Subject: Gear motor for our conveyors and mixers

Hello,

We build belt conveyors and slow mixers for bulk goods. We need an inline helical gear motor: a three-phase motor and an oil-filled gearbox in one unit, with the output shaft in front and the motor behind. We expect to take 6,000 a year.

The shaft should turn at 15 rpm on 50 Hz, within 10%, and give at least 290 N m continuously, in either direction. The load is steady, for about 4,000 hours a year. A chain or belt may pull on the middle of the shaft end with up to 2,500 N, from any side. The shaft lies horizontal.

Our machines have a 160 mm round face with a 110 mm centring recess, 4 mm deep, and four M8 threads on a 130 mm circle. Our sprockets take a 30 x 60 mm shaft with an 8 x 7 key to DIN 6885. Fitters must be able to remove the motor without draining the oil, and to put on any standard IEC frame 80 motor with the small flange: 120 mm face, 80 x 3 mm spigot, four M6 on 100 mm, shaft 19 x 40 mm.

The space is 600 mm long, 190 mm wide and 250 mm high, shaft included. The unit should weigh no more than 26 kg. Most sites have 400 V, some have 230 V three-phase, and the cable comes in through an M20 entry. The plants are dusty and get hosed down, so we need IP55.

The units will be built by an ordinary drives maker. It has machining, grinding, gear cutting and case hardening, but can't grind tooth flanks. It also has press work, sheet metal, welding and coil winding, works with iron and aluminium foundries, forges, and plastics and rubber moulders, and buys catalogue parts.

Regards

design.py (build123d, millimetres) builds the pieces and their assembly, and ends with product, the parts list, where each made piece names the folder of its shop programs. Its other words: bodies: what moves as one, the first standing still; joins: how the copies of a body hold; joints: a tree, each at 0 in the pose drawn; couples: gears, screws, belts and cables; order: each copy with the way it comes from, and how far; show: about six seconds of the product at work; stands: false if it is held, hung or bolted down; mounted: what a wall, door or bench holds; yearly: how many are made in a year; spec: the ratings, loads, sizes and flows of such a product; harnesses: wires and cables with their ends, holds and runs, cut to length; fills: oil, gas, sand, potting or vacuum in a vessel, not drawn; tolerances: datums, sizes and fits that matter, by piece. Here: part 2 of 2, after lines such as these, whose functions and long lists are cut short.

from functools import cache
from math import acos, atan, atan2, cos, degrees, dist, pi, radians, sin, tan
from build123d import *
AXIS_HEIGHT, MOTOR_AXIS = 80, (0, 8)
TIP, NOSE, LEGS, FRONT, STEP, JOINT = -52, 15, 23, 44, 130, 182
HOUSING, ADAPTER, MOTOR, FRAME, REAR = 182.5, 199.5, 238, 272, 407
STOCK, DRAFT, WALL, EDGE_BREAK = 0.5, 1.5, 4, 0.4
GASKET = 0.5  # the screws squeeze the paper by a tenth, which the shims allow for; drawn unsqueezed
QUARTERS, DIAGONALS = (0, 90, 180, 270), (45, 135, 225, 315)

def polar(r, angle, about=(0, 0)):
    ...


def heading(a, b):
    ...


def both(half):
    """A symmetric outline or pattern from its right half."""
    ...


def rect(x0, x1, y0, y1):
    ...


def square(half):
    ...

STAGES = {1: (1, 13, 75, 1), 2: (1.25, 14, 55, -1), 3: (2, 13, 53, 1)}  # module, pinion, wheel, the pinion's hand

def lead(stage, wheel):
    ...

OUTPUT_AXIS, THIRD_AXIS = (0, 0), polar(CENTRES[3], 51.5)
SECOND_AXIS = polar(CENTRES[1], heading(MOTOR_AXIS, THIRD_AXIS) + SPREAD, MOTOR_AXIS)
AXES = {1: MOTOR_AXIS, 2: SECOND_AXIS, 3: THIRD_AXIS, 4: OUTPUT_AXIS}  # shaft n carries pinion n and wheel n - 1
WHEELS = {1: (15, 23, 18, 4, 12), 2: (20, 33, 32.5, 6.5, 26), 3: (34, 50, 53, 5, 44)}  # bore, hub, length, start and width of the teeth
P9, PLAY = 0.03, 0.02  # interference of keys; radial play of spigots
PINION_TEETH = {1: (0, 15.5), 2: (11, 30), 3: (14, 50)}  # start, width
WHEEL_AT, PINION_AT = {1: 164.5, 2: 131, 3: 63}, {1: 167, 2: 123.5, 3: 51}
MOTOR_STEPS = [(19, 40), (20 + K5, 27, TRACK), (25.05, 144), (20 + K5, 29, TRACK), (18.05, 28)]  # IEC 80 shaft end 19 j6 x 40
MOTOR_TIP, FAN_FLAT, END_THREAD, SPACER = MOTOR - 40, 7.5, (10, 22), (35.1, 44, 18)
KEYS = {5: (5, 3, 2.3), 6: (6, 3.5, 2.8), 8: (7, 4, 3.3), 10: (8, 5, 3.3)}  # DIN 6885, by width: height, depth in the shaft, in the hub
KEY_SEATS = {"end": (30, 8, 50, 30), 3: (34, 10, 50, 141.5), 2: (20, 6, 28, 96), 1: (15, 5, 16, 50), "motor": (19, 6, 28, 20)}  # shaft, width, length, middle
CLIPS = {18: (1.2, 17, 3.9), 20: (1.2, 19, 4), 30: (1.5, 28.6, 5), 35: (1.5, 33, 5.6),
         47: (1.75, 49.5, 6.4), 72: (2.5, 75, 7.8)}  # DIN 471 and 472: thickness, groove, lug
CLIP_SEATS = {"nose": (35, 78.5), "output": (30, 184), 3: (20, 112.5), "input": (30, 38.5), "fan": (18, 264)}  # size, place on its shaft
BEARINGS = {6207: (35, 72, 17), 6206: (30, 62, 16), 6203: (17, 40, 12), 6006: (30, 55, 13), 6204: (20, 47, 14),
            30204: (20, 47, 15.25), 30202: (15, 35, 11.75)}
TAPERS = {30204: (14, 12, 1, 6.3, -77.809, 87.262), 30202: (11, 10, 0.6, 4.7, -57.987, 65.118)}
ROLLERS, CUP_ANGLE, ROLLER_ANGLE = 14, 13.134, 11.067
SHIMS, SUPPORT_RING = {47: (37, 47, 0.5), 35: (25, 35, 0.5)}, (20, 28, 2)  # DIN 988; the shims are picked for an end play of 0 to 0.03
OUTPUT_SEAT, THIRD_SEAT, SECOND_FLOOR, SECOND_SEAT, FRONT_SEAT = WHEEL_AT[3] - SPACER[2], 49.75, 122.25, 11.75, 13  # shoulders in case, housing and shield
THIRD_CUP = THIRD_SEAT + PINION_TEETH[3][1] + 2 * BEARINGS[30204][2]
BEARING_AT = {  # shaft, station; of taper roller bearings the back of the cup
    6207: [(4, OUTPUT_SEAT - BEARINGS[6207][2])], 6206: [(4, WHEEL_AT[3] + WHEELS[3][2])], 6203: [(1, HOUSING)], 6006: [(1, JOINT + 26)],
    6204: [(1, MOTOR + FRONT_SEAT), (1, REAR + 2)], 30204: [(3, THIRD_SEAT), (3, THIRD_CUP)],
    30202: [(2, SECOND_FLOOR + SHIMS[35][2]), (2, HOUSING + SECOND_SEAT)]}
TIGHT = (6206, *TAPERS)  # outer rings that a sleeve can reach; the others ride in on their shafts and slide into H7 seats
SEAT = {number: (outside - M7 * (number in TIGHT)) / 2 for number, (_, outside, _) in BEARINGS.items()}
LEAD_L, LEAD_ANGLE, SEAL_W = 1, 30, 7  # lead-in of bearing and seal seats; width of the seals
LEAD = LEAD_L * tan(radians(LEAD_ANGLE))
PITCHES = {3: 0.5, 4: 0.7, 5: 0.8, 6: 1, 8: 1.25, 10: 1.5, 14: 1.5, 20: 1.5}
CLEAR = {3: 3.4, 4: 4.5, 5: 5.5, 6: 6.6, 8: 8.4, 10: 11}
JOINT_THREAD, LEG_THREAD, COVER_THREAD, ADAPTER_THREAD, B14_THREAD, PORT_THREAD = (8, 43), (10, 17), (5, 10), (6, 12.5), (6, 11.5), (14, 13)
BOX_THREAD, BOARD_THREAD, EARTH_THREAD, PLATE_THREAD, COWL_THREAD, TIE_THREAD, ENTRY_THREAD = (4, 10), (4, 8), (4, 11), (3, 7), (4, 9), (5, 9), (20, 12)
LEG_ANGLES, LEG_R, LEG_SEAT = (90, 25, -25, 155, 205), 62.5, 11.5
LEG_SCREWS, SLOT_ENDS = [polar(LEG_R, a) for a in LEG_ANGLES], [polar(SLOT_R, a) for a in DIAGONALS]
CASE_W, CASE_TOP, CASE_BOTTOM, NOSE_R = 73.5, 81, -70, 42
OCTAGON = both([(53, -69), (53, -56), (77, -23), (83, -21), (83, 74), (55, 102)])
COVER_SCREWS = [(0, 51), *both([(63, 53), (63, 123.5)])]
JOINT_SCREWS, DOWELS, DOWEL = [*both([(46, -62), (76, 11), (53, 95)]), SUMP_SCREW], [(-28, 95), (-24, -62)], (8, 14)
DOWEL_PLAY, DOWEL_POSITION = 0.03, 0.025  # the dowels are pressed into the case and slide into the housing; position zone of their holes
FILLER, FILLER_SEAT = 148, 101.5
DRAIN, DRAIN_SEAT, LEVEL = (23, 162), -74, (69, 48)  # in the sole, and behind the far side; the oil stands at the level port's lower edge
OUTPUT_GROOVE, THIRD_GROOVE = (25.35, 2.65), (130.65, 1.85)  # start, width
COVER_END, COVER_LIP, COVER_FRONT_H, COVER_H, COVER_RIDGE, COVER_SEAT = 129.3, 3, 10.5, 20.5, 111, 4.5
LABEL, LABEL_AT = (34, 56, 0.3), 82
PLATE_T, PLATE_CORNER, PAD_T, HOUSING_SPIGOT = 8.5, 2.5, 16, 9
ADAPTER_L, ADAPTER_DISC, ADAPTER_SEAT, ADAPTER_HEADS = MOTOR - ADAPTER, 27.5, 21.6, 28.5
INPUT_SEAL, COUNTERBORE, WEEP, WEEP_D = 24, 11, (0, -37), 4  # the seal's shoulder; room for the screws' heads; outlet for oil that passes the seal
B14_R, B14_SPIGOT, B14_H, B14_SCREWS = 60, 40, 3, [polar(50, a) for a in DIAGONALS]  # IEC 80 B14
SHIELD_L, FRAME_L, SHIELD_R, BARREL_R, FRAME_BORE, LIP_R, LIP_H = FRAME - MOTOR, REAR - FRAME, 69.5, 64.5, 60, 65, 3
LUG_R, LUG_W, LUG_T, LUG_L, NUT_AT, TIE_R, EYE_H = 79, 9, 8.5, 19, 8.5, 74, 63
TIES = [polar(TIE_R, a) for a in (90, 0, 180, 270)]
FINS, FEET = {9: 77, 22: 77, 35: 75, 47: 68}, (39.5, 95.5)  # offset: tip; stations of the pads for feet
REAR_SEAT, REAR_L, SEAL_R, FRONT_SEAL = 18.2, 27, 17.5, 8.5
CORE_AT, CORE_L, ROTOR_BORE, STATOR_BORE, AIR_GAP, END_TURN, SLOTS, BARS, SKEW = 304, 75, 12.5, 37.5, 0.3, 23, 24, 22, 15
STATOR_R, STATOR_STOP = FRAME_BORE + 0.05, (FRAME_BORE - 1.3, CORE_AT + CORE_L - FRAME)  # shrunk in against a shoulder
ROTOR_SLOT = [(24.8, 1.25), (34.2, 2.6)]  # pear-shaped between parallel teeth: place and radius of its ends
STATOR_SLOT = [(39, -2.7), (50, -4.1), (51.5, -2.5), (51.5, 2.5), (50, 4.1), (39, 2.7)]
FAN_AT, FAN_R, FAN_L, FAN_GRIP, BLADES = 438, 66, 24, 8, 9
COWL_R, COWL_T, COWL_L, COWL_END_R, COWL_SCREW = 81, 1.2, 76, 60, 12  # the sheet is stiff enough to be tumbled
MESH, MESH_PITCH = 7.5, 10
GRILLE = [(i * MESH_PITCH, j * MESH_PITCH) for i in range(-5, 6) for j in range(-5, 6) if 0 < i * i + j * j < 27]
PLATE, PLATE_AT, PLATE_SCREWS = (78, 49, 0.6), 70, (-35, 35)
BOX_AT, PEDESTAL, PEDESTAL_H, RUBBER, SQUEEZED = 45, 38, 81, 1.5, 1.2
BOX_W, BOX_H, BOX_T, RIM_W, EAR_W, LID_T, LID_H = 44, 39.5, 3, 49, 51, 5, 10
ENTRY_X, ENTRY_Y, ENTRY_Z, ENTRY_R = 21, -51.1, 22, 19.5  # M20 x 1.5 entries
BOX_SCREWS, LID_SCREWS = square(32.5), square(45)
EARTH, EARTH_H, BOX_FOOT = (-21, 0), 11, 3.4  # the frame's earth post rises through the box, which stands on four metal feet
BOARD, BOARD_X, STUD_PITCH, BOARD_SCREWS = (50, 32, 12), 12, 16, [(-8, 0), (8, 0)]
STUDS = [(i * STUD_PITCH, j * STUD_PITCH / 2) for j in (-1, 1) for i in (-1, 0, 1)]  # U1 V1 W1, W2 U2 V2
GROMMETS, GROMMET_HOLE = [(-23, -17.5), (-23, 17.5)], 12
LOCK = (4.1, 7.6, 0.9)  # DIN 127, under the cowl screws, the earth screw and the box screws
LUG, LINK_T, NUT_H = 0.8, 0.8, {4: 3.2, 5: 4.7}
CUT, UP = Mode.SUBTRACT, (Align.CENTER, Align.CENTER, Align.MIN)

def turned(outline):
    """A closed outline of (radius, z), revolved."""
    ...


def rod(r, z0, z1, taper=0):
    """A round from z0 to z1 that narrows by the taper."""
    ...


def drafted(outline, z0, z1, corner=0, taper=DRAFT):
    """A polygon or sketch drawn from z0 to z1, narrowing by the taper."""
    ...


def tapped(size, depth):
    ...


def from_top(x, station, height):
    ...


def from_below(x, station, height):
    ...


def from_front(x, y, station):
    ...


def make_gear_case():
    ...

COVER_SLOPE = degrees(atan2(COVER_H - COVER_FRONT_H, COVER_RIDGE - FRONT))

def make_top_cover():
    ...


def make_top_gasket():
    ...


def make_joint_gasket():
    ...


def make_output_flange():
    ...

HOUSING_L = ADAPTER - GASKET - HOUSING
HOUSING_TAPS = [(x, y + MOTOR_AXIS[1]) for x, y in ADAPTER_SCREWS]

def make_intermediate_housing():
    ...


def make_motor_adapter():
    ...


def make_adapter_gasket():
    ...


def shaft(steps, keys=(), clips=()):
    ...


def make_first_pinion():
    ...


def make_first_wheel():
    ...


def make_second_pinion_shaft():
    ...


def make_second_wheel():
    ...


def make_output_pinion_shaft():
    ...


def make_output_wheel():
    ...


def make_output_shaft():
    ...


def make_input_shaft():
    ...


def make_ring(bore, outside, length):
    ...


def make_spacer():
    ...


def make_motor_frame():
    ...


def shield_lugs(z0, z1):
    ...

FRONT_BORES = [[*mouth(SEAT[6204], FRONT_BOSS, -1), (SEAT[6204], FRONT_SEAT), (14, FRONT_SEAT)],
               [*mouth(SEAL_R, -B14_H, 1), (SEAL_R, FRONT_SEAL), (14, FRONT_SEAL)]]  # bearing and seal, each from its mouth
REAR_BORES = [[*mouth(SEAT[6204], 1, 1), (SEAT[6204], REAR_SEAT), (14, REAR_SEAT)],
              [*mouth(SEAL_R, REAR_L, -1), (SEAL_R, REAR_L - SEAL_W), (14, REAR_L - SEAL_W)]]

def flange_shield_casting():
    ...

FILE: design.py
def make_flange_shield():
    end, spigot, lip = SHIELD_L + LIP_H, B14_SPIGOT - PLAY / 2, LIP_R - PLAY
    with BuildPart() as shield:
        add(flange_shield_casting())
        add(turned([(spigot - 0.5, -B14_H), (spigot, 0.5 - B14_H), (spigot, 0), (90, 0), (90, SHIELD_L), (lip, SHIELD_L), (lip, end - 0.5),
                    (lip - 0.5, end), (SEAT[6204] + LEAD, end), *FRONT_BORES[0], *reversed(FRONT_BORES[1])]), mode=Mode.INTERSECT)
        add([from_front(*p, 0) * tapped(*B14_THREAD) for p in B14_SCREWS], mode=CUT)
        with Locations(*TIES):
            Hole(CLEAR[5] / 2)
    return shield.part


@cache
def rear_shield_casting():
    nose = -LIP_H - STOCK
    with BuildPart() as shield:
        with BuildSketch(Plane.XZ) as section:
            Polygon((62, nose), (LIP_R + 0.4, nose), (LIP_R + 0.6, -STOCK), (SHIELD_R, -STOCK), (SHIELD_R - 0.5, 12), (60, 22), (24, 22), (22, REAR_L),
                    (17.2, REAR_L), (17, REAR_L - SEAL_W + STOCK), (14.5, REAR_L - SEAL_W + STOCK), (14.7, REAR_SEAT - STOCK),
                    (22.9, REAR_SEAT - STOCK), (23.2, 1), (27.7, 1), (28.5, 18), (56, 18), (61.5, 11), align=None)
            fillet([v for v in section.vertices() if round(v.X, 1) in (69, 60, 24, 28.5, 56, 61.5)], 2)
        revolve(axis=Axis.Z)
        add(shield_lugs(-STOCK, LUG_T))
        add([Rot(Z=angle) * drafted(rect(63, COWL_R, -4.5, 4.5), -STOCK, 17, 1) for angle in DIAGONALS])
    return shield.part


COWL_SEAT = COWL_R - COWL_T - 0.03


def make_rear_shield():
    lip = LIP_R - PLAY
    with BuildPart() as shield:
        add(rear_shield_casting())
        add(turned([(SEAT[6204] + LEAD, -LIP_H), (lip - 0.5, -LIP_H), (lip, 0.5 - LIP_H), (lip, 0), (COWL_SEAT, 0), (COWL_SEAT, REAR_L),
                    *REAR_BORES[1], *reversed(REAR_BORES[0])]), mode=Mode.INTERSECT)
        add([place * Pos(Z=COWL_SEAT) * tapped(*COWL_THREAD) for place in COWL_PLACES], mode=CUT)
        with Locations(*TIES):
            Hole(CLEAR[5] / 2)
    return shield.part


COWL_PLACES = [Rot(Z=angle) * Location((0, 0, COWL_SCREW), (0, 90, 0)) for angle in DIAGONALS]


def make_stator_core(stock=0):
    with BuildPart() as core:
        with BuildSketch():
            Circle(STATOR_R + stock)
            Circle(STATOR_BORE, mode=CUT)
            with PolarLocations(0, SLOTS):
                Polygon(*STATOR_SLOT, align=None, mode=CUT)
            with PolarLocations(STATOR_BORE, SLOTS):
                Rectangle(4, 2.4, mode=CUT)
        extrude(amount=CORE_L)
    return core.part


def make_winding():  # three phases with their slot liners and phase paper, drawn as the room that they fill
    with BuildPart() as winding:
        with BuildSketch(Plane.XZ):
            with Locations((47, -END_TURN / 2 - 0.5), (47, CORE_L + END_TURN / 2 + 0.5)):
                RectangleRounded(17, END_TURN - 1, 5)
        revolve(axis=Axis.Z)
        with BuildSketch(Plane.XY.offset(-7)):
            with PolarLocations(0, SLOTS):
                Polygon(*STATOR_SLOT, align=None)
        extrude(amount=CORE_L + 14)
    return winding.part


@cache
def rotor_bars():
    with BuildSketch(Plane.XY.offset(-1)) as slot:
        (x0, r0), (x1, r1) = ROTOR_SLOT
        with BuildLine():
            inner, outer = ThreePointArc((x0, r0), (x0 - r0, 0), (x0, -r0)), ThreePointArc((x1, -r1), (x1 + r1, 0), (x1, r1))
            Line(inner @ 1, outer @ 0)
            Line(outer @ 1, inner @ 0)
        make_face()
    bar = Solid.extrude_linear_with_rotation(slot.sketch.face(), (0, 0, -1), (0, 0, CORE_L + 2), SKEW * (CORE_L + 2) / CORE_L)
    return [Rot(Z=i * 360 / BARS) * bar for i in range(BARS)]


def make_rotor_core(stock=0, skim=0):
    with BuildPart() as core:
        add(turned(rect(ROTOR_BORE - stock, STATOR_BORE - AIR_GAP + skim, 0, CORE_L)))
        add(rotor_bars(), mode=CUT)
    return core.part


@cache
def end_rings():
    with BuildPart() as ring:
        add(turned([(22, 0), (36.9, 0), (36.6, -7), (22.4, -7)]))
        add(drafted(rect(33, 37, -4.2, 4.2), 0, -5, taper=0.5))  # gate and overflow
        add([Rot(Z=angle) * drafted(rect(24, 35, -1.6, 1.6), -6, -17, 1, 2) for angle in range(0, 360, 45)])
    return [ring.part, ring.part.mirror(Plane.XY.offset(CORE_L / 2))]


def make_rotor_cage():
    with BuildPart() as cage:
        add(end_rings() + rotor_bars())
    return cage.part


def make_motor_shaft():
    with BuildPart() as body:
        add(shaft(MOTOR_STEPS, keys=["motor"], clips=["fan"]))
        add(drafted(rect(FAN_FLAT, 15, -10, 10), FAN_AT - MOTOR_TIP, 300, taper=0), mode=CUT)
    return body.part


def make_fan():
    with BuildPart() as fan:
        add([rod(FAN_R + 1, 0, 2.5, 2), rod(12.4, 0, FAN_L, 1)])
        add([Rot(Z=i * 360 / BLADES) * drafted(rect(10.5, FAN_R, -1.1, 1.1), 2, FAN_L - 1, taper=0.7) for i in range(BLADES)])
        for ease, z0, z1, taper in (0, 0, FAN_GRIP, 0), (0.2, FAN_L, FAN_GRIP, 0.55):  # tight at its foot; the flat drives the whole hub
            with BuildSketch(mode=Mode.PRIVATE) as bore:
                Circle(9 + ease)
                Polygon(*rect(FAN_FLAT + ease, 15, -10, 10), align=None, mode=CUT)
            add(drafted(bore.sketch, z0, z1, taper=taper), mode=CUT)
    return fan.part


def cowl_form(inset):
    """The cowl's outside as a solid, or with the sheet's thickness its inside."""
    slope = inset * tan(radians(22.5))
    with BuildPart() as form:
        with BuildSketch(Plane.XZ) as section:
            Polygon((0, 0), (COWL_R - inset, 0), (COWL_R - inset, COWL_L - COWL_R + COWL_END_R - slope), (COWL_END_R - slope, COWL_L - inset),
                    (0, COWL_L - inset), align=None)
            fillet([v for v in section.vertices() if v.X > 1 and v.Y > 1], 10 - inset)
        revolve(axis=Axis.Z)
    return form.part


def make_fan_cowl():
    with BuildPart() as cowl:
        add(cowl_form(0) - cowl_form(COWL_T))
        with BuildSketch(Plane.XY.offset(COWL_L)):
            with Locations(*GRILLE):
                RectangleRounded(MESH, MESH, 1)
        extrude(amount=-2, mode=CUT)
        add([place * rod(CLEAR[4] / 2, COWL_R - 3, COWL_R + 1) for place in COWL_PLACES], mode=CUT)
    return cowl.part


def entry_bosses(inset, reach):
    """The two bosses on the box's side, or the hollow behind them."""
    with BuildPart() as entries:
        with BuildSketch(Plane.XZ.offset(BOX_W - 5)):
            r = ENTRY_R - inset
            with Locations((-ENTRY_X, ENTRY_Z), (ENTRY_X, ENTRY_Z)):
                Circle(r)
            Polygon(*both([(ENTRY_X + r + 0.05, ENTRY_Z), (ENTRY_X + r + 0.6, BOX_H)]), align=None)
            Polygon(*rect(-ENTRY_X, ENTRY_X, ENTRY_Z - BOX_T + inset, BOX_H), align=None)
        extrude(amount=15)
        add(drafted(square(reach), BOX_H, 0, taper=1), mode=Mode.INTERSECT)
    return entries.part


@cache
def box_casting():
    with BuildPart() as box:
        add([drafted(square(BOX_W), BOX_H, 0, 5, 1), drafted(square(RIM_W), BOX_H, BOX_H - 3), entry_bosses(0, EAR_W + 1)])
        add([Pos(p) * drafted(square(6), BOX_H, BOX_H - 8, 3) for p in LID_SCREWS])
        add([drafted(square(BOX_W - BOX_T), BOX_H + 1, BOX_T, 2.5, 1), entry_bosses(BOX_T, BOX_W - 0.5)], mode=CUT)
        # bosses for the board, and feet that limit the gasket's squeeze and earth the box
        add([Pos(BOARD_X + x, y) * rod(5, 1, EARTH_H, 3) for x, y in BOARD_SCREWS] + [Pos(p) * rod(BOX_FOOT, 0, -SQUEEZED, 3) for p in BOX_SCREWS])
    return box.part


def make_terminal_box():
    with BuildPart() as box:
        add(box_casting())
        split(bisect_by=Plane.XZ.offset(-ENTRY_Y), keep=Keep.BOTTOM)
        add(Location((-ENTRY_X, ENTRY_Y, ENTRY_Z), (90, 0, 0)) * rod(ENTRY_THREAD[0] / 2, 1, -ENTRY_THREAD[1]), mode=CUT)
        add(Location((ENTRY_X, ENTRY_Y, ENTRY_Z), (90, 0, 0)) * turned([(0, 1), (9.5, 1), (9.5, -5), (3, -5), (3, -3), (0, -3)]), mode=CUT)  # spare entry, still blind
        add([Pos(BOARD_X + x, y, EARTH_H) * tapped(*BOARD_THREAD) for x, y in BOARD_SCREWS], mode=CUT)
        add([Pos(p) * rod(BOX_THREAD[0] / 2, BOX_H, BOX_H - 9) for p in LID_SCREWS], mode=CUT)
        with Locations(*BOX_SCREWS):
            Hole(CLEAR[4] / 2)
        with Locations(*GROMMETS, EARTH):
            Hole(GROMMET_HOLE / 2)
    return box.part


@cache
def lid_casting():
    with BuildPart() as lid:
        add(drafted(square(BOX_W + 1.5), LID_T - 1, LID_H, 14, 25))
        fillet(lid.edges().group_by(Axis.Z)[-1], 1)
        add([drafted(square(RIM_W), 0, LID_T), *[Pos(p) * drafted(square(6), 0, LID_T, 3) for p in LID_SCREWS]])
        add(drafted(square(BOX_W - 2), -1, LID_H - 2.5, 12, 12), mode=CUT)
    return lid.part


def make_terminal_lid():
    with BuildPart() as lid:
        add(lid_casting())
        with Locations(*LID_SCREWS):
            Hole(CLEAR[4] / 2)
    return lid.part


def square_gasket(outside, inside, corner, screws, hole):
    with BuildPart() as gasket:
        with BuildSketch():
            RectangleRounded(2 * outside, 2 * outside, 3)
            RectangleRounded(2 * inside, 2 * inside, corner, mode=CUT)
            with Locations(*screws):
                Circle(hole, mode=CUT)
        extrude(amount=RUBBER)
    return gasket.part


BOX_GASKET, LID_GASKET = (PEDESTAL, 33.5, 22, BOX_SCREWS, BOX_FOOT + 0.1), (RIM_W + 1, BOX_W - BOX_T, 3, LID_SCREWS, 2.1)


def make_box_gasket():
    return square_gasket(*BOX_GASKET)


def make_lid_gasket():
    return square_gasket(*LID_GASKET)


def tag(size, corner, holes=(), d=0):
    with BuildPart() as plate:
        with BuildSketch():
            RectangleRounded(*size[:2], corner)
            for x in holes:
                with Locations((x, 0)):
                    Circle(d / 2, mode=CUT)
        extrude(amount=size[2])
    return plate.part


RATING_TAG, LABEL_TAG, LINK_TAG = (PLATE, 3, PLATE_SCREWS, CLEAR[3]), (LABEL, 2), ((STUD_PITCH + 9, 9, LINK_T), 4, (-STUD_PITCH / 2, STUD_PITCH / 2), 4.3)


def make_rating_plate():
    return tag(*RATING_TAG)


def make_type_label():
    return tag(*LABEL_TAG)


def make_terminal_link():
    return tag(*LINK_TAG)


# ---- Bought parts


def hexagon(flats, z0, z1):
    with BuildPart() as body:
        with BuildSketch(Plane.XY.offset(z0)):
            RegularPolygon(flats / 2, 6, major_radius=False)
        extrude(amount=z1 - z0)
    return body.part


def shank(d, length):
    return turned([(0, 0), (d / 2, 0), (d / 2, 0.5 - length), (d / 2 - 0.5, -length), (0, -length)])


@cache
def make_cap_screw(d, length):
    head, key = {4: (7, 3), 5: (8.5, 4), 6: (10, 5), 8: (13, 6), 10: (16, 8)}[d]
    with BuildPart() as screw:
        Cylinder(head / 2, d, align=UP)
        chamfer(screw.edges().sort_by(Axis.Z)[-1], d / 10)
        add(shank(d, length))
        add(hexagon(key, 0.45 * d, d), mode=CUT)
    return screw.part


@cache
def make_pan_screw(d, length):
    head, high = {3: (5.6, 2.4), 4: (8, 3.1)}[d]
    with BuildPart() as screw:
        Cylinder(head / 2, high, align=UP)
        fillet(screw.edges().sort_by(Axis.Z)[-1], high / 2)
        add(shank(d, length))
        with Locations(Pos(Z=high), Location((0, 0, high), (0, 0, 90))):
            Box(d, d / 4, high, mode=CUT)
    return screw.part


def make_hex_bolt():
    return hexagon(10, 0, 4) + shank(6, 20)


def make_nut(d):
    return hexagon(d + 3, 0, NUT_H[d]) - rod(d / 2, 0, NUT_H[d])


def make_dowel():
    return shaft([DOWEL])


def make_split_ring(bore, outside, length):
    return make_ring(bore, outside, length) - drafted(rect(0, outside, -0.15, 0.15), 0, length, taper=0)


def make_grommet():
    with BuildPart() as grommet:
        add([rod(8, 0, 2), rod(8, -BOX_T - 2, -BOX_T)])
        fillet(grommet.edges().filter_by(GeomType.CIRCLE), 0.8)
        add(rod(GROMMET_HOLE / 2, 0, -BOX_T))
        Hole(4)
        rims = grommet.edges().filter_by(GeomType.CIRCLE).filter_by(Plane.XY).group_by(SortBy.RADIUS)[0]
        fillet(rims, 0.4)
    return grommet.part


def make_plug():
    return rod(9.5, 0, 3) + shank(14, 12) - hexagon(6, -4, 3)


def make_breather():  # its valve, which opens outward, is left undrawn
    return make_plug() - rod(1.5, 0, -12)


def make_key(name):
    _, width, length, _ = KEY_SEATS[name]
    with BuildPart() as key:
        with BuildSketch():
            SlotOverall(length, width)
        extrude(amount=KEYS[width][0])
        chamfer(key.edges().filter_by(Plane.XY), 0.3)
    return key.part


def make_bearing_ring(number, outer):  # balls and cage are drawn as part of the outer ring
    bore, outside, width = BEARINGS[number]
    r, big = bore / 2, outside / 2
    middle, rim, ball = r + 0.32 * (big - r), big - 0.22 * (big - r), 0.28 * (big - r)
    half = [(middle + 0.1, 0.6), (rim, 0.6), (rim, 0), (big - 0.5, 0), (big, 0.5)] if outer else [(r, 0.5), (r + 0.5, 0), (middle, 0)]
    with BuildPart() as ring:
        add(turned([*half, *[(x, width - z) for x, z in reversed(half)]]))
        with Locations((0, 0, width / 2)):
            Torus((r + big) / 2, ball if outer else ball + 0.05, mode=Mode.ADD if outer else CUT)
    return ring.part


def make_cup(number):
    _, width, corner, _, apex, _ = TAPERS[number]
    with BuildPart() as ring:
        Cylinder(BEARINGS[number][1] / 2, width, align=UP)
        fillet(ring.edges().sort_by(Axis.Z)[0], corner)
        Cone(*[0.04 + (z - apex) * tan(radians(CUP_ANGLE)) for z in (0, width)], width, align=UP, mode=CUT)
    return ring.part


@cache
def make_cone(number):
    """The inner ring of a taper roller bearing, with its rollers and cage."""
    (bore, outside, back), (width, _, corner, roller, apex, reach) = BEARINGS[number], TAPERS[number]
    half, length, low, high = radians(CUP_ANGLE - ROLLER_ANGLE), 0.68 * width, back - 0.87 * width, back - 0.19 * width
    small, large = [(z - apex) * tan(radians(ROLLER_ANGLE) - half) + 0.05 for z in (low, high)]
    cage, flare, sheet, rib = (bore + outside) / 4 + 0.2 * roller, 0.41 * width * tan(radians(ROLLER_ANGLE)), 0.12 * roller, 0.35 * roller
    with BuildPart() as ring:
        with Locations((0, 0, (low + high) / 2)):
            Cone(cage - flare, cage + flare, 0.82 * width)
            Cone(cage - flare - sheet, cage + flare - sheet, 0.82 * width, mode=CUT)
        with Locations(*[Rot(Z=360 * i / ROLLERS) * Pos(Z=apex) * Rot(Y=ROLLER_ANGLE) * Pos(Z=reach) for i in range(ROLLERS)]):
            Cone((reach - length / 2) * tan(half), (reach + length / 2) * tan(half), length)
        add(turned([(bore / 2, back - width), (small + sheet, back - width), (small + sheet, low), (small, low), (large, high), (large + rib, high),
                    (large + rib, back), (bore / 2, back)]))
        fillet(ring.edges().filter_by(GeomType.CIRCLE).group_by(Axis.Z)[-1].sort_by(SortBy.RADIUS)[0], corner)
    return ring.part


def make_circlip(size):
    thick, groove, lug = CLIPS[size]
    r, way = groove / 2, 1 if groove < size else -1
    eyes = [polar(r + way * lug / 2, 180 + side * degrees(lug / r)) for side in (-1, 1)]
    with BuildPart() as clip:
        with BuildSketch():
            Circle(max(r, r + way * 0.6 * lug))
            Circle(min(r, r + way * 0.6 * lug), mode=CUT)
            Polygon((0, 0), *[(2 * x, 2 * y) for x, y in eyes], align=None, mode=CUT)
            with Locations(*eyes):
                Circle(0.48 * lug)
                Circle(0.22 * lug, mode=CUT)
        extrude(amount=thick)
    return clip.part


def make_seal(d, outside):
    """DIN 3760 AS, 7 wide; the open side faces +Z."""
    r, big = d / 2, outside / 2
    return turned([(r + 1.5, 0), (big - 0.5, 0), (big, 0.7), (big, 6.3), (big - 0.5, 7), (big - 2, 7), (big - 2, 2), (r + 2.3, 2), (r + 2.8, 5),
                   (r + 1.6, 6.6), (r, 5), (r + 1.4, 1.6), (r, 0.7), (r, 0.3)])


def make_wave_washer():
    """At its working height of 2.2; free, it is 3.9 high."""
    rims = [Edge.make_spline([(*polar(r, a), 0.8 + 0.8 * cos(radians(3 * a))) for a in range(0, 360, 10)], periodic=True) for r in (19.6, 23.3)]
    with BuildPart() as washer:
        extrude(Face.make_surface_from_curves(*rims), amount=0.6, dir=(0, 0, 1))
    return washer.part


def make_gland():  # the cap nut, which squeezes the seal onto the installer's cable, is one with the body
    with BuildPart() as gland:
        add(rod(11.8, 0, 29))
        fillet(gland.edges().sort_by(Axis.Z)[-1], 4.5)
        add([rod(13.5, 0, 2), hexagon(24, 2, 6), hexagon(24, 7.5, 20) & rod(13.3, 7.5, 20), shank(20, 9)])
        add([rod(6.5, -9, 29), rod(8.5, 8, 27)], mode=CUT)
    return gland.part


def make_terminal_board():
    with BuildPart() as board:
        add(tag(BOARD, 3))
        with Locations(*[(*p, BOARD[2]) for p in BOARD_SCREWS]):
            CounterBoreHole(2.25, 3.8, 6.5)
        with Locations(*[(*p, BOARD[2]) for p in STUDS]):
            Hole(2, 7)
    return board.part


def make_terminal_stud():
    return rod(2, -7, 14) + rod(4.5, 0, 1)


# ---- Places

TURNS = {4: 90}  # the output key is on top; each shaft before it is turned so that its pinion meshes
for n in 3, 2, 1:
    line = heading(AXES[n + 1], AXES[n])
    twist = 360 * (WHEEL_AT[n] + WHEELS[n][3] - PINION_AT[n] - PINION_TEETH[n][0]) / lead(n, False)
    TURNS[n] = (line + 180 - twist + ((line - TURNS[n + 1]) * STAGES[n][2] - 180) / STAGES[n][1]) % (360 / STAGES[n][1])


def at(station, point=(0, 0), turn=0):
    return Pos(station, point[0], AXIS_HEIGHT + point[1]) * Plane.YZ.location * Rot(Z=turn)


def on_shaft(n, station):
    return at(station, AXES[n], TURNS[n])


def on_motor(station):
    return at(station, MOTOR_AXIS)


def key_place(name, n, start):
    d, width, _, middle = KEY_SEATS[name]
    return on_shaft(n, start + middle) * Pos(d / 2 - KEYS[width][1]) * Rot(Y=90)


def rings(number, outer):
    return [on_shaft(*place) * make_bearing_ring(number, outer) for place in BEARING_AT[number]]


def taper_rings(number, make):
    """A pair, face to face."""
    return [on_shaft(*place) * Rot(X=180 * i) * make(number) for i, place in enumerate(BEARING_AT[number])]


def clip(name, n, start):
    size, z = CLIP_SEATS[name]
    return on_shaft(n, start + z) * make_circlip(size)


FLIP = Rot(X=180)
TOP = Location((0, 0, AXIS_HEIGHT + CASE_TOP + GASKET), (0, 0, -90))
PORTS = [at(0) * from_top(0, FILLER, FILLER_SEAT), at(0) * from_below(*DRAIN, DRAIN_SEAT), at(HOUSING + HOUSING_L, LEVEL)]
BOX = Pos(FRAME + BOX_AT, 0, AXIS_HEIGHT + MOTOR_AXIS[1] + PEDESTAL_H + SQUEEZED)
BOARD_TOP = BOX * Pos(BOARD_X, 0, EARTH_H + BOARD[2])
LINKS = BOARD_TOP * Pos(Z=1 + LUG + NUT_H[4])  # set in star for 400 V; across the rows they give delta for 230 V
WASHERS = [(0, 0), (1, 0), (2, 0), (5, 0), (3, 1), (5, 2)]  # stud, layer
ENTRY = BOX * Location((-ENTRY_X, ENTRY_Y, ENTRY_Z), (90, 0, 0))
SIDE = Location((FRAME + PLATE_AT, -FINS[9], AXIS_HEIGHT + MOTOR_AXIS[1]), (90, 0, 0))

if __name__ == "__main__":
    assembly = Compound(children=[
        at(0) * make_gear_case(),  # Gear case-1
        at(0) * make_output_flange(),  # Output flange-1
        *[at(LEG_SEAT, p) * FLIP * make_cap_screw(10, 25) for p in LEG_SCREWS],  # Flange screw
        TOP * Pos(Z=-GASKET) * make_top_gasket(),  # Top gasket-1
        TOP * make_top_cover(),  # Top cover-1
        *[TOP * Pos(*p, COVER_SEAT) * make_ring(5.2, 9, 1) for p in COVER_SCREWS],  # Cover sealing ring
        *[TOP * Pos(*p, COVER_SEAT + 1) * make_cap_screw(5, 14) for p in COVER_SCREWS],  # Cover screw
        TOP * Location((0, COVER_RIDGE, COVER_H), (COVER_SLOPE, 0, 90)) * Pos(LABEL_AT - COVER_RIDGE) * make_type_label(),  # Type label-1
        at(JOINT) * make_joint_gasket(),  # Joint gasket-1
        *[at(JOINT - 7.5, p) * make_dowel() for p in DOWELS],  # Dowel
        at(HOUSING) * make_intermediate_housing(),  # Intermediate housing-1
        *[at(HOUSING + PLATE_T, p) * make_cap_screw(8, 50) for p in JOINT_SCREWS],  # Housing screw
        *[port * make_ring(14.2, 18, 1.5) for port in PORTS],  # Sealing ring
        PORTS[0] * Pos(Z=1.5) * make_breather(),  # Breather plug-1
        *[port * Pos(Z=1.5) * make_plug() for port in PORTS[1:]],  # Oil plug
        on_motor(ADAPTER - GASKET) * make_adapter_gasket(),  # Adapter gasket-1
        on_motor(ADAPTER) * make_motor_adapter(),  # Motor adapter-1
        *[at(ADAPTER + ADAPTER_HEADS, p) * make_cap_screw(6, 40) for p in HOUSING_TAPS],  # Adapter screw
        *[on_motor(ADAPTER + ADAPTER_DISC) * Pos(p) * FLIP * make_hex_bolt() for p in B14_SCREWS],  # Motor bolt
        on_shaft(4, TIP) * make_output_shaft(),  # Output shaft-1
        key_place("end", 4, TIP) * make_key("end"),  # Output key-1
        key_place(3, 4, TIP) * make_key(3),  # Output wheel key-1
        on_shaft(4, WHEEL_AT[3] - SPACER[2]) * make_spacer(),  # Spacer-1
        on_shaft(4, WHEEL_AT[3]) * make_output_wheel(),  # Output wheel-1
        clip("nose", 4, TIP),  # Circlip 35-1
        clip("output", 4, TIP),  # Circlip 30-1
        at(sum(OUTPUT_GROOVE)) * FLIP * make_circlip(72),  # Circlip 72-1
        at(NOSE) * make_seal(35, 72),  # Output seal-1
        on_shaft(3, PINION_AT[3]) * make_output_pinion_shaft(),  # Output pinion shaft-1
        key_place(2, 3, PINION_AT[3]) * make_key(2),  # Second wheel key-1
        on_shaft(3, WHEEL_AT[2]) * make_second_wheel(),  # Second wheel-1
        clip(3, 3, PINION_AT[3]),  # Circlip 20-1
        on_shaft(3, WHEEL_AT[2]) * FLIP * make_ring(*SUPPORT_RING),  # Support ring-1
        at(THIRD_CUP, THIRD_AXIS) * make_ring(*SHIMS[47]),  # Shim 47-1
        at(sum(THIRD_GROOVE), THIRD_AXIS) * FLIP * make_circlip(47),  # Circlip 47-1
        on_shaft(2, PINION_AT[2]) * make_second_pinion_shaft(),  # Second pinion shaft-1
        key_place(1, 2, PINION_AT[2]) * make_key(1),  # First wheel key-1
        on_shaft(2, WHEEL_AT[1]) * make_first_wheel(),  # First wheel-1
        at(SECOND_FLOOR, SECOND_AXIS) * make_ring(*SHIMS[35]),  # Shim 35-1
        on_shaft(1, PINION_AT[1]) * make_first_pinion(),  # First pinion-1
        on_shaft(1, HOUSING) * make_input_shaft(),  # Input shaft-1
        clip("input", 1, HOUSING),  # Circlip 30-2
        on_motor(ADAPTER + INPUT_SEAL + SEAL_W) * FLIP * make_seal(30, 47),  # Input seal-1
        *rings(6207, False),  # Bearing 6207 inner
        *rings(6207, True),  # Bearing 6207 outer
        *rings(6206, False),  # Bearing 6206 inner
        *rings(6206, True),  # Bearing 6206 outer
        *taper_rings(30204, make_cone),  # Bearing 30204 inner
        *taper_rings(30204, make_cup),  # Bearing 30204 outer
        *taper_rings(30202, make_cone),  # Bearing 30202 inner
        *taper_rings(30202, make_cup),  # Bearing 30202 outer
        *rings(6203, False),  # Bearing 6203 inner
        *rings(6203, True),  # Bearing 6203 outer
        *rings(6006, False),  # Bearing 6006 inner
        *rings(6006, True),  # Bearing 6006 outer
        *rings(6204, False),  # Bearing 6204 inner
        *rings(6204, True),  # Bearing 6204 outer
        on_motor(FRAME) * make_motor_frame(),  # Motor frame-1
        on_motor(MOTOR) * make_flange_shield(),  # Flange shield-1
        on_motor(REAR) * make_rear_shield(),  # Rear shield-1
        on_motor(FRAME - LUG_T) * Pos(TIES[0]) * FLIP * make_cap_screw(5, 16),  # Short shield screw-1
        *[on_motor(FRAME - LUG_T) * Pos(p) * FLIP * make_cap_screw(5, 30) for p in TIES[1:]],  # Shield screw
        *[on_motor(REAR + LUG_T) * Pos(p) * make_cap_screw(5, 30) for p in TIES],  # Shield screw
        *[on_motor(FRAME + NUT_AT) * Rot(Z=a) * Pos(TIE_R) * make_nut(5) for a in (0, 180, 270)],  # Shield nut
        *[on_motor(REAR - NUT_AT) * Rot(Z=a) * Pos(TIE_R) * FLIP * make_nut(5) for a in (0, 180, 270, 90)],  # Shield nut
        on_motor(CORE_AT) * make_stator_core(),  # Stator core-1
        on_motor(CORE_AT) * make_winding(),  # Winding-1
        on_shaft(1, CORE_AT) * make_rotor_core(),  # Rotor core-1
        on_shaft(1, CORE_AT) * make_rotor_cage(),  # Rotor cage-1
        on_shaft(1, MOTOR_TIP) * make_motor_shaft(),  # Motor shaft-1
        key_place("motor", 1, MOTOR_TIP) * make_key("motor"),  # Motor key-1
        on_motor(REAR + REAR_SEAT) * FLIP * make_wave_washer(),  # Wave washer-1
        *[on_motor(station) * FLIP * make_seal(20, 35) for station in (MOTOR + FRONT_SEAL, REAR + REAR_L)],  # Motor seal
        on_shaft(1, FAN_AT) * make_fan(),  # Fan-1
        clip("fan", 1, MOTOR_TIP),  # Circlip 18-1
        on_motor(REAR) * make_fan_cowl(),  # Fan cowl-1
        *[on_motor(REAR) * place * Pos(Z=COWL_R) * make_split_ring(*LOCK) for place in COWL_PLACES],  # Lock washer
        *[on_motor(REAR) * place * Pos(Z=COWL_R + LOCK[2]) * make_pan_screw(4, 10) for place in COWL_PLACES],  # Cowl screw
        SIDE * make_rating_plate(),  # Rating plate-1
        *[SIDE * Pos(x, 0, PLATE[2]) * make_pan_screw(3, 6) for x in PLATE_SCREWS],  # Plate screw
        BOX * Pos(Z=-(SQUEEZED + RUBBER) / 2) * make_box_gasket(),  # Box gasket-1
        BOX * make_terminal_box(),  # Terminal box-1
        *[BOX * Pos(*p, BOX_T) * make_grommet() for p in GROMMETS],  # Grommet
        *[BOX * Pos(*p, BOX_T) * make_split_ring(*LOCK) for p in BOX_SCREWS],  # Lock washer
        *[BOX * Pos(*p, BOX_T + LOCK[2]) * make_cap_screw(4, 12) for p in BOX_SCREWS],  # Box screw
        *[BOARD_TOP * Pos(*p, -6.5) * make_cap_screw(4, 12) for p in BOARD_SCREWS],  # Board screw
        BOARD_TOP * Pos(Z=-BOARD[2]) * make_terminal_board(),  # Terminal board-1
        *[BOARD_TOP * Pos(p) * make_terminal_stud() for p in STUDS],  # Terminal stud
        *[LINKS * Pos(*p, -NUT_H[4]) * make_nut(4) for p in STUDS],  # Terminal nut
        *[LINKS * Pos(*p, LINK_T * (3 if p[1] > 0 else 1)) * make_nut(4) for p in STUDS],  # Terminal nut
        *[LINKS * Pos((i % 2 - 0.5) * STUD_PITCH, STUD_PITCH / 2, i * LINK_T) * make_terminal_link() for i in range(3)],  # Terminal link
        *[LINKS * Pos(*STUDS[stud], layer * LINK_T) * make_ring(4.3, 9, 0.8) for stud, layer in WASHERS],  # Terminal washer
        *[BOX * Pos(*EARTH, EARTH_H + 0.8 * i) * make_ring(4.3, 9, 0.8) for i in range(2)],  # Earth washer
        BOX * Pos(*EARTH, EARTH_H + 1.6) * make_split_ring(*LOCK),  # Lock washer-9
        BOX * Pos(*EARTH, EARTH_H + 1.6 + LOCK[2]) * make_pan_screw(4, 12),  # Earth screw-1
        BOX * Pos(Z=BOX_H + (SQUEEZED - RUBBER) / 2) * make_lid_gasket(),  # Lid gasket-1
        BOX * Pos(Z=BOX_H + SQUEEZED) * make_terminal_lid(),  # Terminal lid-1
        *[BOX * Pos(*p, BOX_H + SQUEEZED + LID_T) * make_pan_screw(4, 14) for p in LID_SCREWS],  # Lid screw
        ENTRY * make_gland(),  # Cable gland-1
        ENTRY * Pos(Z=8) * make_ring(12, 17, 19),  # Gland seal-1
    ])


def copies(name, *numbers):
    return [f"{name}-{i}" for i in numbers]


def every(name, count):
    return copies(name, *range(1, count + 1))


def made(names, material, finish):
    return {name: {"folder": name.lower().replace(" ", "_"), "material": material, "finish": finish} for name in names.split(", ")}


def bought(name, material, finish, grams, **more):
    return {"bought": name, "material": material, "finish": finish, "grams": grams, **more}


def thread(d, z0, z1):
    return [{"male": True, "d": d, "pitch": PITCHES[d], "from": [0, 0, z0], "to": [0, 0, z1]}]


def bearing(number, i=1):
    return [f"Bearing {number} inner-{i}", f"Bearing {number} outer-{i}"]


def put(names, way=None, travel=60, **more):
    return {"put": [names] if isinstance(names, str) else names, **({"from": way, "travel": travel} if way else {}), **more}


def point(place, *local):
    return [round(v, 3) for v in (place * Pos(*local)).position]


def screwed(stage):
    """A helical pinion turns as it slides into mesh."""
    return {"lead": lead(stage, False), "at": point(at(0), *AXES[stage])}


def dowelled(face, way):
    """The joint face and its dowel holes, which go in that way, are the datums; they are cut in one clamping."""
    holes = [[*p, face + way * DOWEL[0] / 2] for p in DOWELS]
    return {"datums": [[0, OCTAGON[0][1] + WALL / 2, face], *holes],
            "features": [{"at": hole, "size": "H7", "position": DOWEL_POSITION} for hole in holes]}


def motor_lead(i, net, colour):
    """From the end turns through the frame's outlet and a grommet to a ring terminal on its stud."""
    side, rank = (-1, 1)[i // 3], i % 3
    x, y = polar(2.4 * (rank - 1), side * 45, GROMMETS[i // 3])
    start = point(on_motor(FRAME + BOX_AT + x), y, (55.5**2 - y**2) ** 0.5)
    way = [point(BOX, x, y, 10 - rank), point(BOX, x + 4, side * (24 + 3 * rank), 21 - 3 * rank), point(BOARD_TOP, STUDS[i][0] - 7, side * (28 + 3 * rank), 1)]
    if side < 0:  # along the floor until they are past the supply cable's way in
        way = [point(BOX, x, y - 1, 8 + rank), point(BOX, x + 6, 2 * rank - 30, 9 + rank), point(BOX, -9 + 7 * rank, -35, 12 - rank),
               point(BOARD_TOP, STUDS[i][0] - 1, -31, -1)]
    return {"name": f"Lead {net}", "after": "Terminal board-1",
            "ends": {"coil": {"on": "Winding-1", "by": "lead", "at": start, "out": ABOVE},
                     "stud": {"on": f"Terminal stud-{i + 1}", "by": "ring M4", "at": point(BOARD_TOP, *STUDS[i], 1), "out": [0, side, 0], "row": ABOVE}},
            "runs": [{"via": ["coil", 76 + 14 * rank, *way, "stud"], "dressed": True}],
            "wires": [[net, "coil.1", "stud.1", f"0.5 mm2 {colour} silicone", 1.5]]}


FORE, AFT, ABOVE, BELOW, NEAR, FAR = [-1, 0, 0], [1, 0, 0], [0, 0, 1], [0, 0, -1], [0, -1, 0], [0, 1, 0]
ALLOY, CAST, GEAR_STEEL = "aluminium A380", "aluminium", "case-hardening steel 20MnCr5"
MOTOR_FACE = point(at(MOTOR), *MOTOR_AXIS)
BODIES = {1: "motor", 2: "second", 3: "third", 4: "output"}
MESHES = {1: ["First wheel-1", "First pinion-1"], 2: ["Second wheel-1", "Second pinion shaft-1"], 3: ["Output wheel-1", "Output pinion shaft-1"]}
SEATS = [(6207, 1, "Output shaft-1", "Gear case-1"), (6206, 1, "Output shaft-1", "Gear case-1"),
         (30204, 1, "Output pinion shaft-1", "Gear case-1"), (30204, 2, "Output pinion shaft-1", "Gear case-1"),
         (30202, 1, "Second pinion shaft-1", "Gear case-1"), (30202, 2, "Second pinion shaft-1", "Intermediate housing-1"),
         (6203, 1, "Input shaft-1", "Intermediate housing-1"), (6006, 1, "Input shaft-1", "Motor adapter-1"),
         (6204, 1, "Motor shaft-1", "Flange shield-1"), (6204, 2, "Motor shaft-1", "Rear shield-1")]


def turning(*names):
    body = [name if "-" in name else f"{name}-1" for name in names]
    return body + [bearing(number, i)[0] for number, i, inside, _ in SEATS if inside in body]


product = {
    "name": "Inline helical gear motor",
    "yearly": 6000,
    "pieces": {
        **made("Gear case, Output flange, Top cover, Intermediate housing, Motor adapter", ALLOY, CAST),
        **made("Motor frame, Flange shield, Rear shield, Terminal box, Terminal lid", ALLOY, CAST),
        **made("Rotor cage", "aluminium Al99.7", CAST),
        **made("First pinion, First wheel, Second pinion shaft, Second wheel, Output pinion shaft, Output wheel, Input shaft", GEAR_STEEL, "steel"),
        **made("Output shaft", "alloy steel 42CrMo4", "bright steel"),
        **made("Motor shaft, Spacer", "steel C45", "steel"),
        **made("Stator core, Rotor core", "electrical steel M400-50A", "steel"),
        **made("Winding", "copper winding", "copper"),
        **made("Fan", "PP", "black plastic"),
        **made("Fan cowl", "steel DC01", "zinc steel"),
        **made("Top gasket, Joint gasket, Adapter gasket", "aramid paper", "black"),
        **made("Box gasket, Lid gasket", "rubber NBR", "black rubber"),
        **made("Rating plate", "aluminium 5052-H32", "aluminium"),
        **made("Type label", "PET", "light grey plastic"),
        **made("Terminal link", "brass C260", "brass"),

        **{name: {"bought": size, "finish": "zinc steel"} for name, size in {
            "Flange screw": "ISO4762 M10x25", "Cover screw": "ISO4762 M5x14", "Housing screw": "ISO4762 M8x50", "Adapter screw": "ISO4762 M6x40",
            "Motor bolt": "ISO4017 M6x20", "Dowel": "ISO2338 8x14", "Shield screw": "ISO4762 M5x30", "Shield nut": "ISO4032 M5",
            "Cowl screw": "ISO7045 M4x10", "Plate screw": "ISO7045 M3x6", "Box screw": "ISO4762 M4x12", "Board screw": "ISO4762 M4x12",
            "Terminal nut": "ISO4032 M4", "Terminal washer": "ISO7089 M4", "Earth washer": "ISO7089 M4", "Earth screw": "ISO7045 M4x12",
            "Lid screw": "ISO7045 M4x14", "Short shield screw": "ISO4762 M5x16"}.items()},
        **{f"Bearing {number} {ring}": {"bought": f"BEARING {number}"} for number in (6207, 6206, 6203, 6006) for ring in ("inner", "outer")},
        **{f"Bearing {number} {ring}": bought(name, "bearing steel 100Cr6", "ground steel", grams) for number, name, *weights in (
            (6204, "deep groove ball bearing 6204-2Z C3, 20 x 47 x 14, greased for life", 35, 75),
            (30204, "taper roller bearing 30204, 20 x 47 x 15.25", 80, 40), (30202, "taper roller bearing 30202, 15 x 35 x 11.75", 34, 16))
           for ring, grams in zip(("inner", "outer"), weights)},
        **{name: bought("shim ring {} x {} x {}, steel, DIN 988".format(*size), "steel", "steel", grams)
           for name, size, grams in (("Shim 47", SHIMS[47], 2.6), ("Shim 35", SHIMS[35], 1.8), ("Support ring", SUPPORT_RING, 4.7))},
        **{f"Circlip {size}": bought(f"{'shaft circlip DIN 471' if groove < size else 'bore circlip DIN 472'} {size} x {thick}", "spring steel",
                                     "blackened steel", round(0.014 * size * thick * lug, 1), flexible=True) for size, (thick, groove, lug) in CLIPS.items()},
        **{name: bought(f"parallel key DIN6885 A {w} x {KEYS[w][0]} x {length}, steel C45", "steel C45", "steel", round(0.007 * w * w * length))
           for name, (_, w, length, _) in zip(("Output key", "Output wheel key", "Second wheel key", "First wheel key", "Motor key"), KEY_SEATS.values())},
        **{name: bought(f"rotary shaft seal {size} x 7, type AS, nbr", "rubber NBR", "black rubber", grams)
           for name, size, grams in (("Output seal", "35 x 72", 40), ("Input seal", "30 x 47", 16), ("Motor seal", "20 x 35", 10))},
        "Oil plug": bought("screw plug DIN908 M14x1.5, steel, hexagon socket 6", "mild steel S235", "zinc steel", 18, threads=thread(14, 0, -12)),
        "Sealing ring": bought("flat sealing ring DIN 7603 14 x 18 x 1.5, copper, for M14", "copper", "copper", 1.3),
        "Cover sealing ring": bought("flat sealing ring DIN 7603 5 x 9 x 1, copper, for M5", "copper", "copper", 0.4),
        "Breather plug": bought("breather valve plug M14x1.5, flat head as DIN 908, hexagon socket 6, opens at 0.05 bar", "mild steel S235", "zinc steel", 17,
                                threads=thread(14, 0, -12)),
        "Lock washer": bought("spring lock washer M4, DIN 127 B, 4.1 x 7.6 x 0.9", "zinc steel", "zinc steel", 0.2),
        "Grommet": bought("rubber grommet for a 12 mm hole, 12 x 8, 3 mm panel", "rubber", "black rubber", 1, flexible=True),
        "Wave washer": bought("wave spring washer for bearing 6204, 46.6 x 39.2 x 0.6, 90 N", "spring steel", "bright steel", 2.3, flexible=True),
        "Cable gland": bought("polyamide gland M20 x 1.5, spanner 24, for cable 6 to 12 mm", "PA6", "light grey plastic", 11, threads=thread(20, 0, -9)),
        "Gland seal": bought("polyamide gland M20 x 1.5, spanner 24, for cable 6 to 12 mm", "rubber", "black rubber", 2),
        "Terminal board": bought("motor terminal board 50 x 32, six M4 studs, 500 V", "bakelite", "#e8dfc8 plastic", 26),
        "Terminal stud": bought("motor terminal board 50 x 32, six M4 studs, 500 V", "brass", "brass", 3, threads=thread(4, 1, 14)),
    },
    "bodies": {
        "frame": ["Gear case-1"],
        # the motor shaft is a keyed slip fit in the input shaft; they are one body here
        "motor": turning("Motor shaft", "Rotor core", "Rotor cage", "Fan", "Circlip 18", "Motor key", "Input shaft", "First pinion", "Circlip 30-2"),
        "second": turning("Second pinion shaft", "First wheel", "First wheel key"),
        "third": turning("Output pinion shaft", "Second wheel", "Second wheel key", "Support ring", "Circlip 20"),
        "output": turning("Output shaft", "Output wheel", "Output wheel key", "Output key", "Spacer", "Circlip 35", "Circlip 30"),
    },
    "joins": [
        *[[bearing(number, i)[0], inside, "press"] for number, i, inside, _ in SEATS],
        *[[bearing(number, i)[1], outside, "press"] for number, i, _, outside in SEATS if number in TIGHT],
        *[[f"{a}-1", f"{b}-1", "press"] for a, b in [
            ("Output key", "Output shaft"), ("Output wheel key", "Output shaft"), ("Second wheel key", "Output pinion shaft"),
            ("First wheel key", "Second pinion shaft"), ("Motor key", "Motor shaft"), ("Output wheel", "Output shaft"),
            ("Second wheel", "Output pinion shaft"), ("First wheel", "Second pinion shaft"), ("First pinion", "Input shaft"),
            ("Output seal", "Gear case"), ("Input seal", "Motor adapter"), ("Motor seal", "Flange shield"), ("Stator core", "Motor frame"),
            ("Rotor core", "Motor shaft"), ("Fan", "Motor shaft")]],
        ["Motor seal-2", "Rear shield-1", "press"],  # seals and dowels are sold oversize and drawn as fitted
        *[[dowel, "Gear case-1", "press"] for dowel in every("Dowel", 2)],
        *[[f"Circlip {copy}", f"{holder}-1", "snap"] for copy, holder in {
            "18-1": "Motor shaft", "20-1": "Output pinion shaft", "30-1": "Output shaft", "30-2": "Input shaft", "35-1": "Output shaft",
            "47-1": "Gear case", "72-1": "Gear case"}.items()],
        ["Rotor cage-1", "Rotor core-1", "overmould"], ["Type label-1", "Top cover-1", "glue"],
        ["Winding-1", "Stator core-1", "glue"],  # slot wedges and impregnating varnish
    ],
    "joints": [{"name": name, "type": "hinge", "on": "frame", "moves": name, "at": point(at(STEP), *AXES[n]), "axis": AFT} for n, name in BODIES.items()],
    "couples": [{"follows": BODIES[n + 1], "drive": BODIES[n], "ratio": -small / large, "between": MESHES[n]} for n, (_, small, large, _) in STAGES.items()],
    "harnesses": [motor_lead(i, net, colour) for i, (net, colour) in enumerate(
        [("U1", "brown"), ("V1", "black"), ("W1", "grey"), ("W2", "grey"), ("U2", "brown"), ("V2", "black")])],
    "order": [
        put("Gear case-1"), put("Bearing 30204 outer-1", AFT, 140), put("Shim 35-1", AFT, 70), put("Bearing 30202 outer-1", AFT, 70),
        put(every("Dowel", 2), AFT), put("Sealing ring-2", BELOW), put("Oil plug-1", BELOW), put("Output wheel-1", ABOVE, 160),
        {"group": "third shaft", "steps": [put("Output pinion shaft-1"), put("Bearing 30204 inner-1", FORE), put("Bearing 30204 inner-2", AFT)]},
        put("@third shaft", AFT, 140, aside={"Output wheel-1": [0, -7, -8]}),  # the wheel still lies low in its chamber
        put("Bearing 30204 outer-2", AFT, 80), put("Shim 47-1", AFT), put("Circlip 47-1", AFT),
        {"group": "output shaft", "steps": [put("Output shaft-1"), put("Circlip 35-1", AFT, 120), put(bearing(6207), AFT, 120), put("Spacer-1", AFT, 100),
                                            put("Output wheel key-1", ABOVE)]},
        # a sleeve through the empty rear seat centres and backs the wheel; the rear bearing is then pressed by both its rings
        put("@output shaft", FORE, 130), put("Circlip 72-1", FORE, 90), put(bearing(6206), AFT, 80), put("Circlip 30-1", AFT), put("Output seal-1", FORE, 90),
        put("Support ring-1", AFT), put("Second wheel key-1", path=[[0, *polar(5, TURNS[3])], [60, 0, 0]]),
        {"group": "second stage", "steps": [put("Second pinion shaft-1"), put("Bearing 30202 inner-1", FORE),
                                            put("First wheel key-1", [0, *polar(1, TURNS[2])]), put("Second wheel-1", FAR)]},
        # the stage goes in already meshed, as the cone can't pass the wheel; warmed to 100 C, both wheels and the last cone slide on by hand
        put("@second stage", AFT, 70), put("Circlip 20-1", AFT), put("First wheel-1", AFT), put("Bearing 30202 inner-2", AFT),
        {"group": "housing", "steps": [put("Intermediate housing-1"), put("Bearing 30202 outer-2", FORE)]},
        put("Joint gasket-1", AFT), put("@housing", AFT), put(every("Housing screw", len(JOINT_SCREWS)), AFT),
        {"group": "input shaft", "steps": [put("Input shaft-1"), put("First pinion-1", FORE), put(bearing(6203), FORE), put(bearing(6006), AFT),
                                           put("Circlip 30-2", AFT)]},
        put("@input shaft", AFT, **screwed(1)), put("Sealing ring-3", AFT), put("Oil plug-2", AFT),
        put("Adapter gasket-1", AFT), put("Motor adapter-1", AFT), put(every("Adapter screw", 4), AFT), put("Input seal-1", AFT),
        put("Top gasket-1", ABOVE), put("Top cover-1", ABOVE), put(every("Cover sealing ring", 5), ABOVE), put(every("Cover screw", 5), ABOVE),
        put("Type label-1", ABOVE), put("Sealing ring-1", ABOVE), put("Breather plug-1", ABOVE),
        put("Output flange-1", FORE, 90), put(every("Flange screw", 5), FORE), put("Output key-1", ABOVE, path=[[0, 0, 6], [-70, 0, 0]]),
        {"group": "stator", "steps": [put("Stator core-1"), put("Winding-1", in_place="wound")]},
        {"group": "rotor", "steps": [put("Rotor core-1"), put("Rotor cage-1", FORE, 120),  # cast into the slots from this end
                                     put("Motor shaft-1", FORE, 200), put(bearing(6204, 1), FORE, 80), put(bearing(6204, 2), AFT, 80)]},
        {"group": "motor", "steps": [
            put("Motor frame-1"), put("@stator", FORE, 140),  # drops into the heated frame, down to the shoulder
            put(copies("Shield nut", 1, 4), FAR), put(copies("Shield nut", 2, 5), NEAR), put(copies("Shield nut", 3, 6), BELOW), put("Shield nut-7", ABOVE),
            put("Flange shield-1", FORE), put(["Short shield screw-1", *every("Shield screw", 3)], FORE), put("@rotor", AFT, 220), put("Wave washer-1", AFT),
            put("Rear shield-1", AFT, 80), put(copies("Shield screw", 4, 5, 6, 7), AFT), put("Motor seal-1", FORE), put("Motor seal-2", AFT),
            put("Fan-1", AFT), put("Circlip 18-1", AFT), put("Fan cowl-1", AFT, 80),
            *[put(f"{name}-{i + 1}", [0, *polar(1, angle)]) for i, angle in enumerate(DIAGONALS) for name in ("Lock washer", "Cowl screw")],
            put("Box gasket-1", ABOVE), put("Terminal box-1", ABOVE), put(every("Grommet", 2), ABOVE),
            put(copies("Lock washer", 5, 6, 7, 8), ABOVE), put(every("Box screw", 4), ABOVE),
            put(["Terminal board-1", *every("Terminal stud", 6)], ABOVE), put(every("Board screw", 2), ABOVE), put(every("Terminal nut", 6), ABOVE),
            put(["Terminal link-1", *every("Terminal washer", 4)], ABOVE), put(["Terminal link-2", "Terminal washer-5"], ABOVE),
            put(["Terminal link-3", "Terminal washer-6"], ABOVE), put(copies("Terminal nut", *range(7, 13)), ABOVE),
            put("Earth washer-1", ABOVE), put("Earth washer-2", ABOVE), put("Lock washer-9", ABOVE), put("Earth screw-1", ABOVE),
            put(["Cable gland-1", "Gland seal-1"], NEAR), put("Lid gasket-1", ABOVE), put("Terminal lid-1", ABOVE), put(every("Lid screw", 4), ABOVE),
            put("Rating plate-1", NEAR), put(every("Plate screw", 2), NEAR), put("Motor key-1", [0, *polar(1, TURNS[1])])]},
        put("@motor", AFT), *[put(f"Motor bolt-{i + 1}", path=[[-21, 0, 0], [0, 2 * x, 2 * y]]) for i, (x, y) in enumerate(B14_SCREWS)],
    ],
    "tolerances": {"Gear case": dowelled(JOINT, -1), "Intermediate housing": dowelled(0, 1)},
    "show": [{"move": {"motor": 16700}, "seconds": 6, "steady": True}],
    "fills": [{"in": "Gear case-1", "of": "mineral oil", "litres": 1.5}],  # CLP 320, up to the level port; the lowest rollers of both countershafts dip
    "stands": False,
    "mounted": ["Output flange-1"],
    "spec": {
        "volts": 400, "watts": 550, "ip": 55, "size": [535, 168, 221], "grams": 22800,  # fuses and overload relay are the installer's
        "mates": [["Output shaft-1", "keyed shaft 30"], ["Motor adapter-1", "IEC 80 B14 input", MOTOR_FACE, AFT],
                  ["Flange shield-1", "IEC 80 B14 motor", MOTOR_FACE, AFT], ["Output flange-1", "PCD 130"], ["Terminal box-1", "M20x1.5"]],
        "work": [{"drive": "motor", "by": "motor", "out": "output", "travel": 3.9, "newtons": 320000, "rated": 3750}],
        "loads": [{"joint": "output", "newton_metres": 327}, {"on": "Output shaft-1", "newtons": 3000, "way": BELOW, "at": [TIP + 30, 0, AXIS_HEIGHT]}],
    },
}
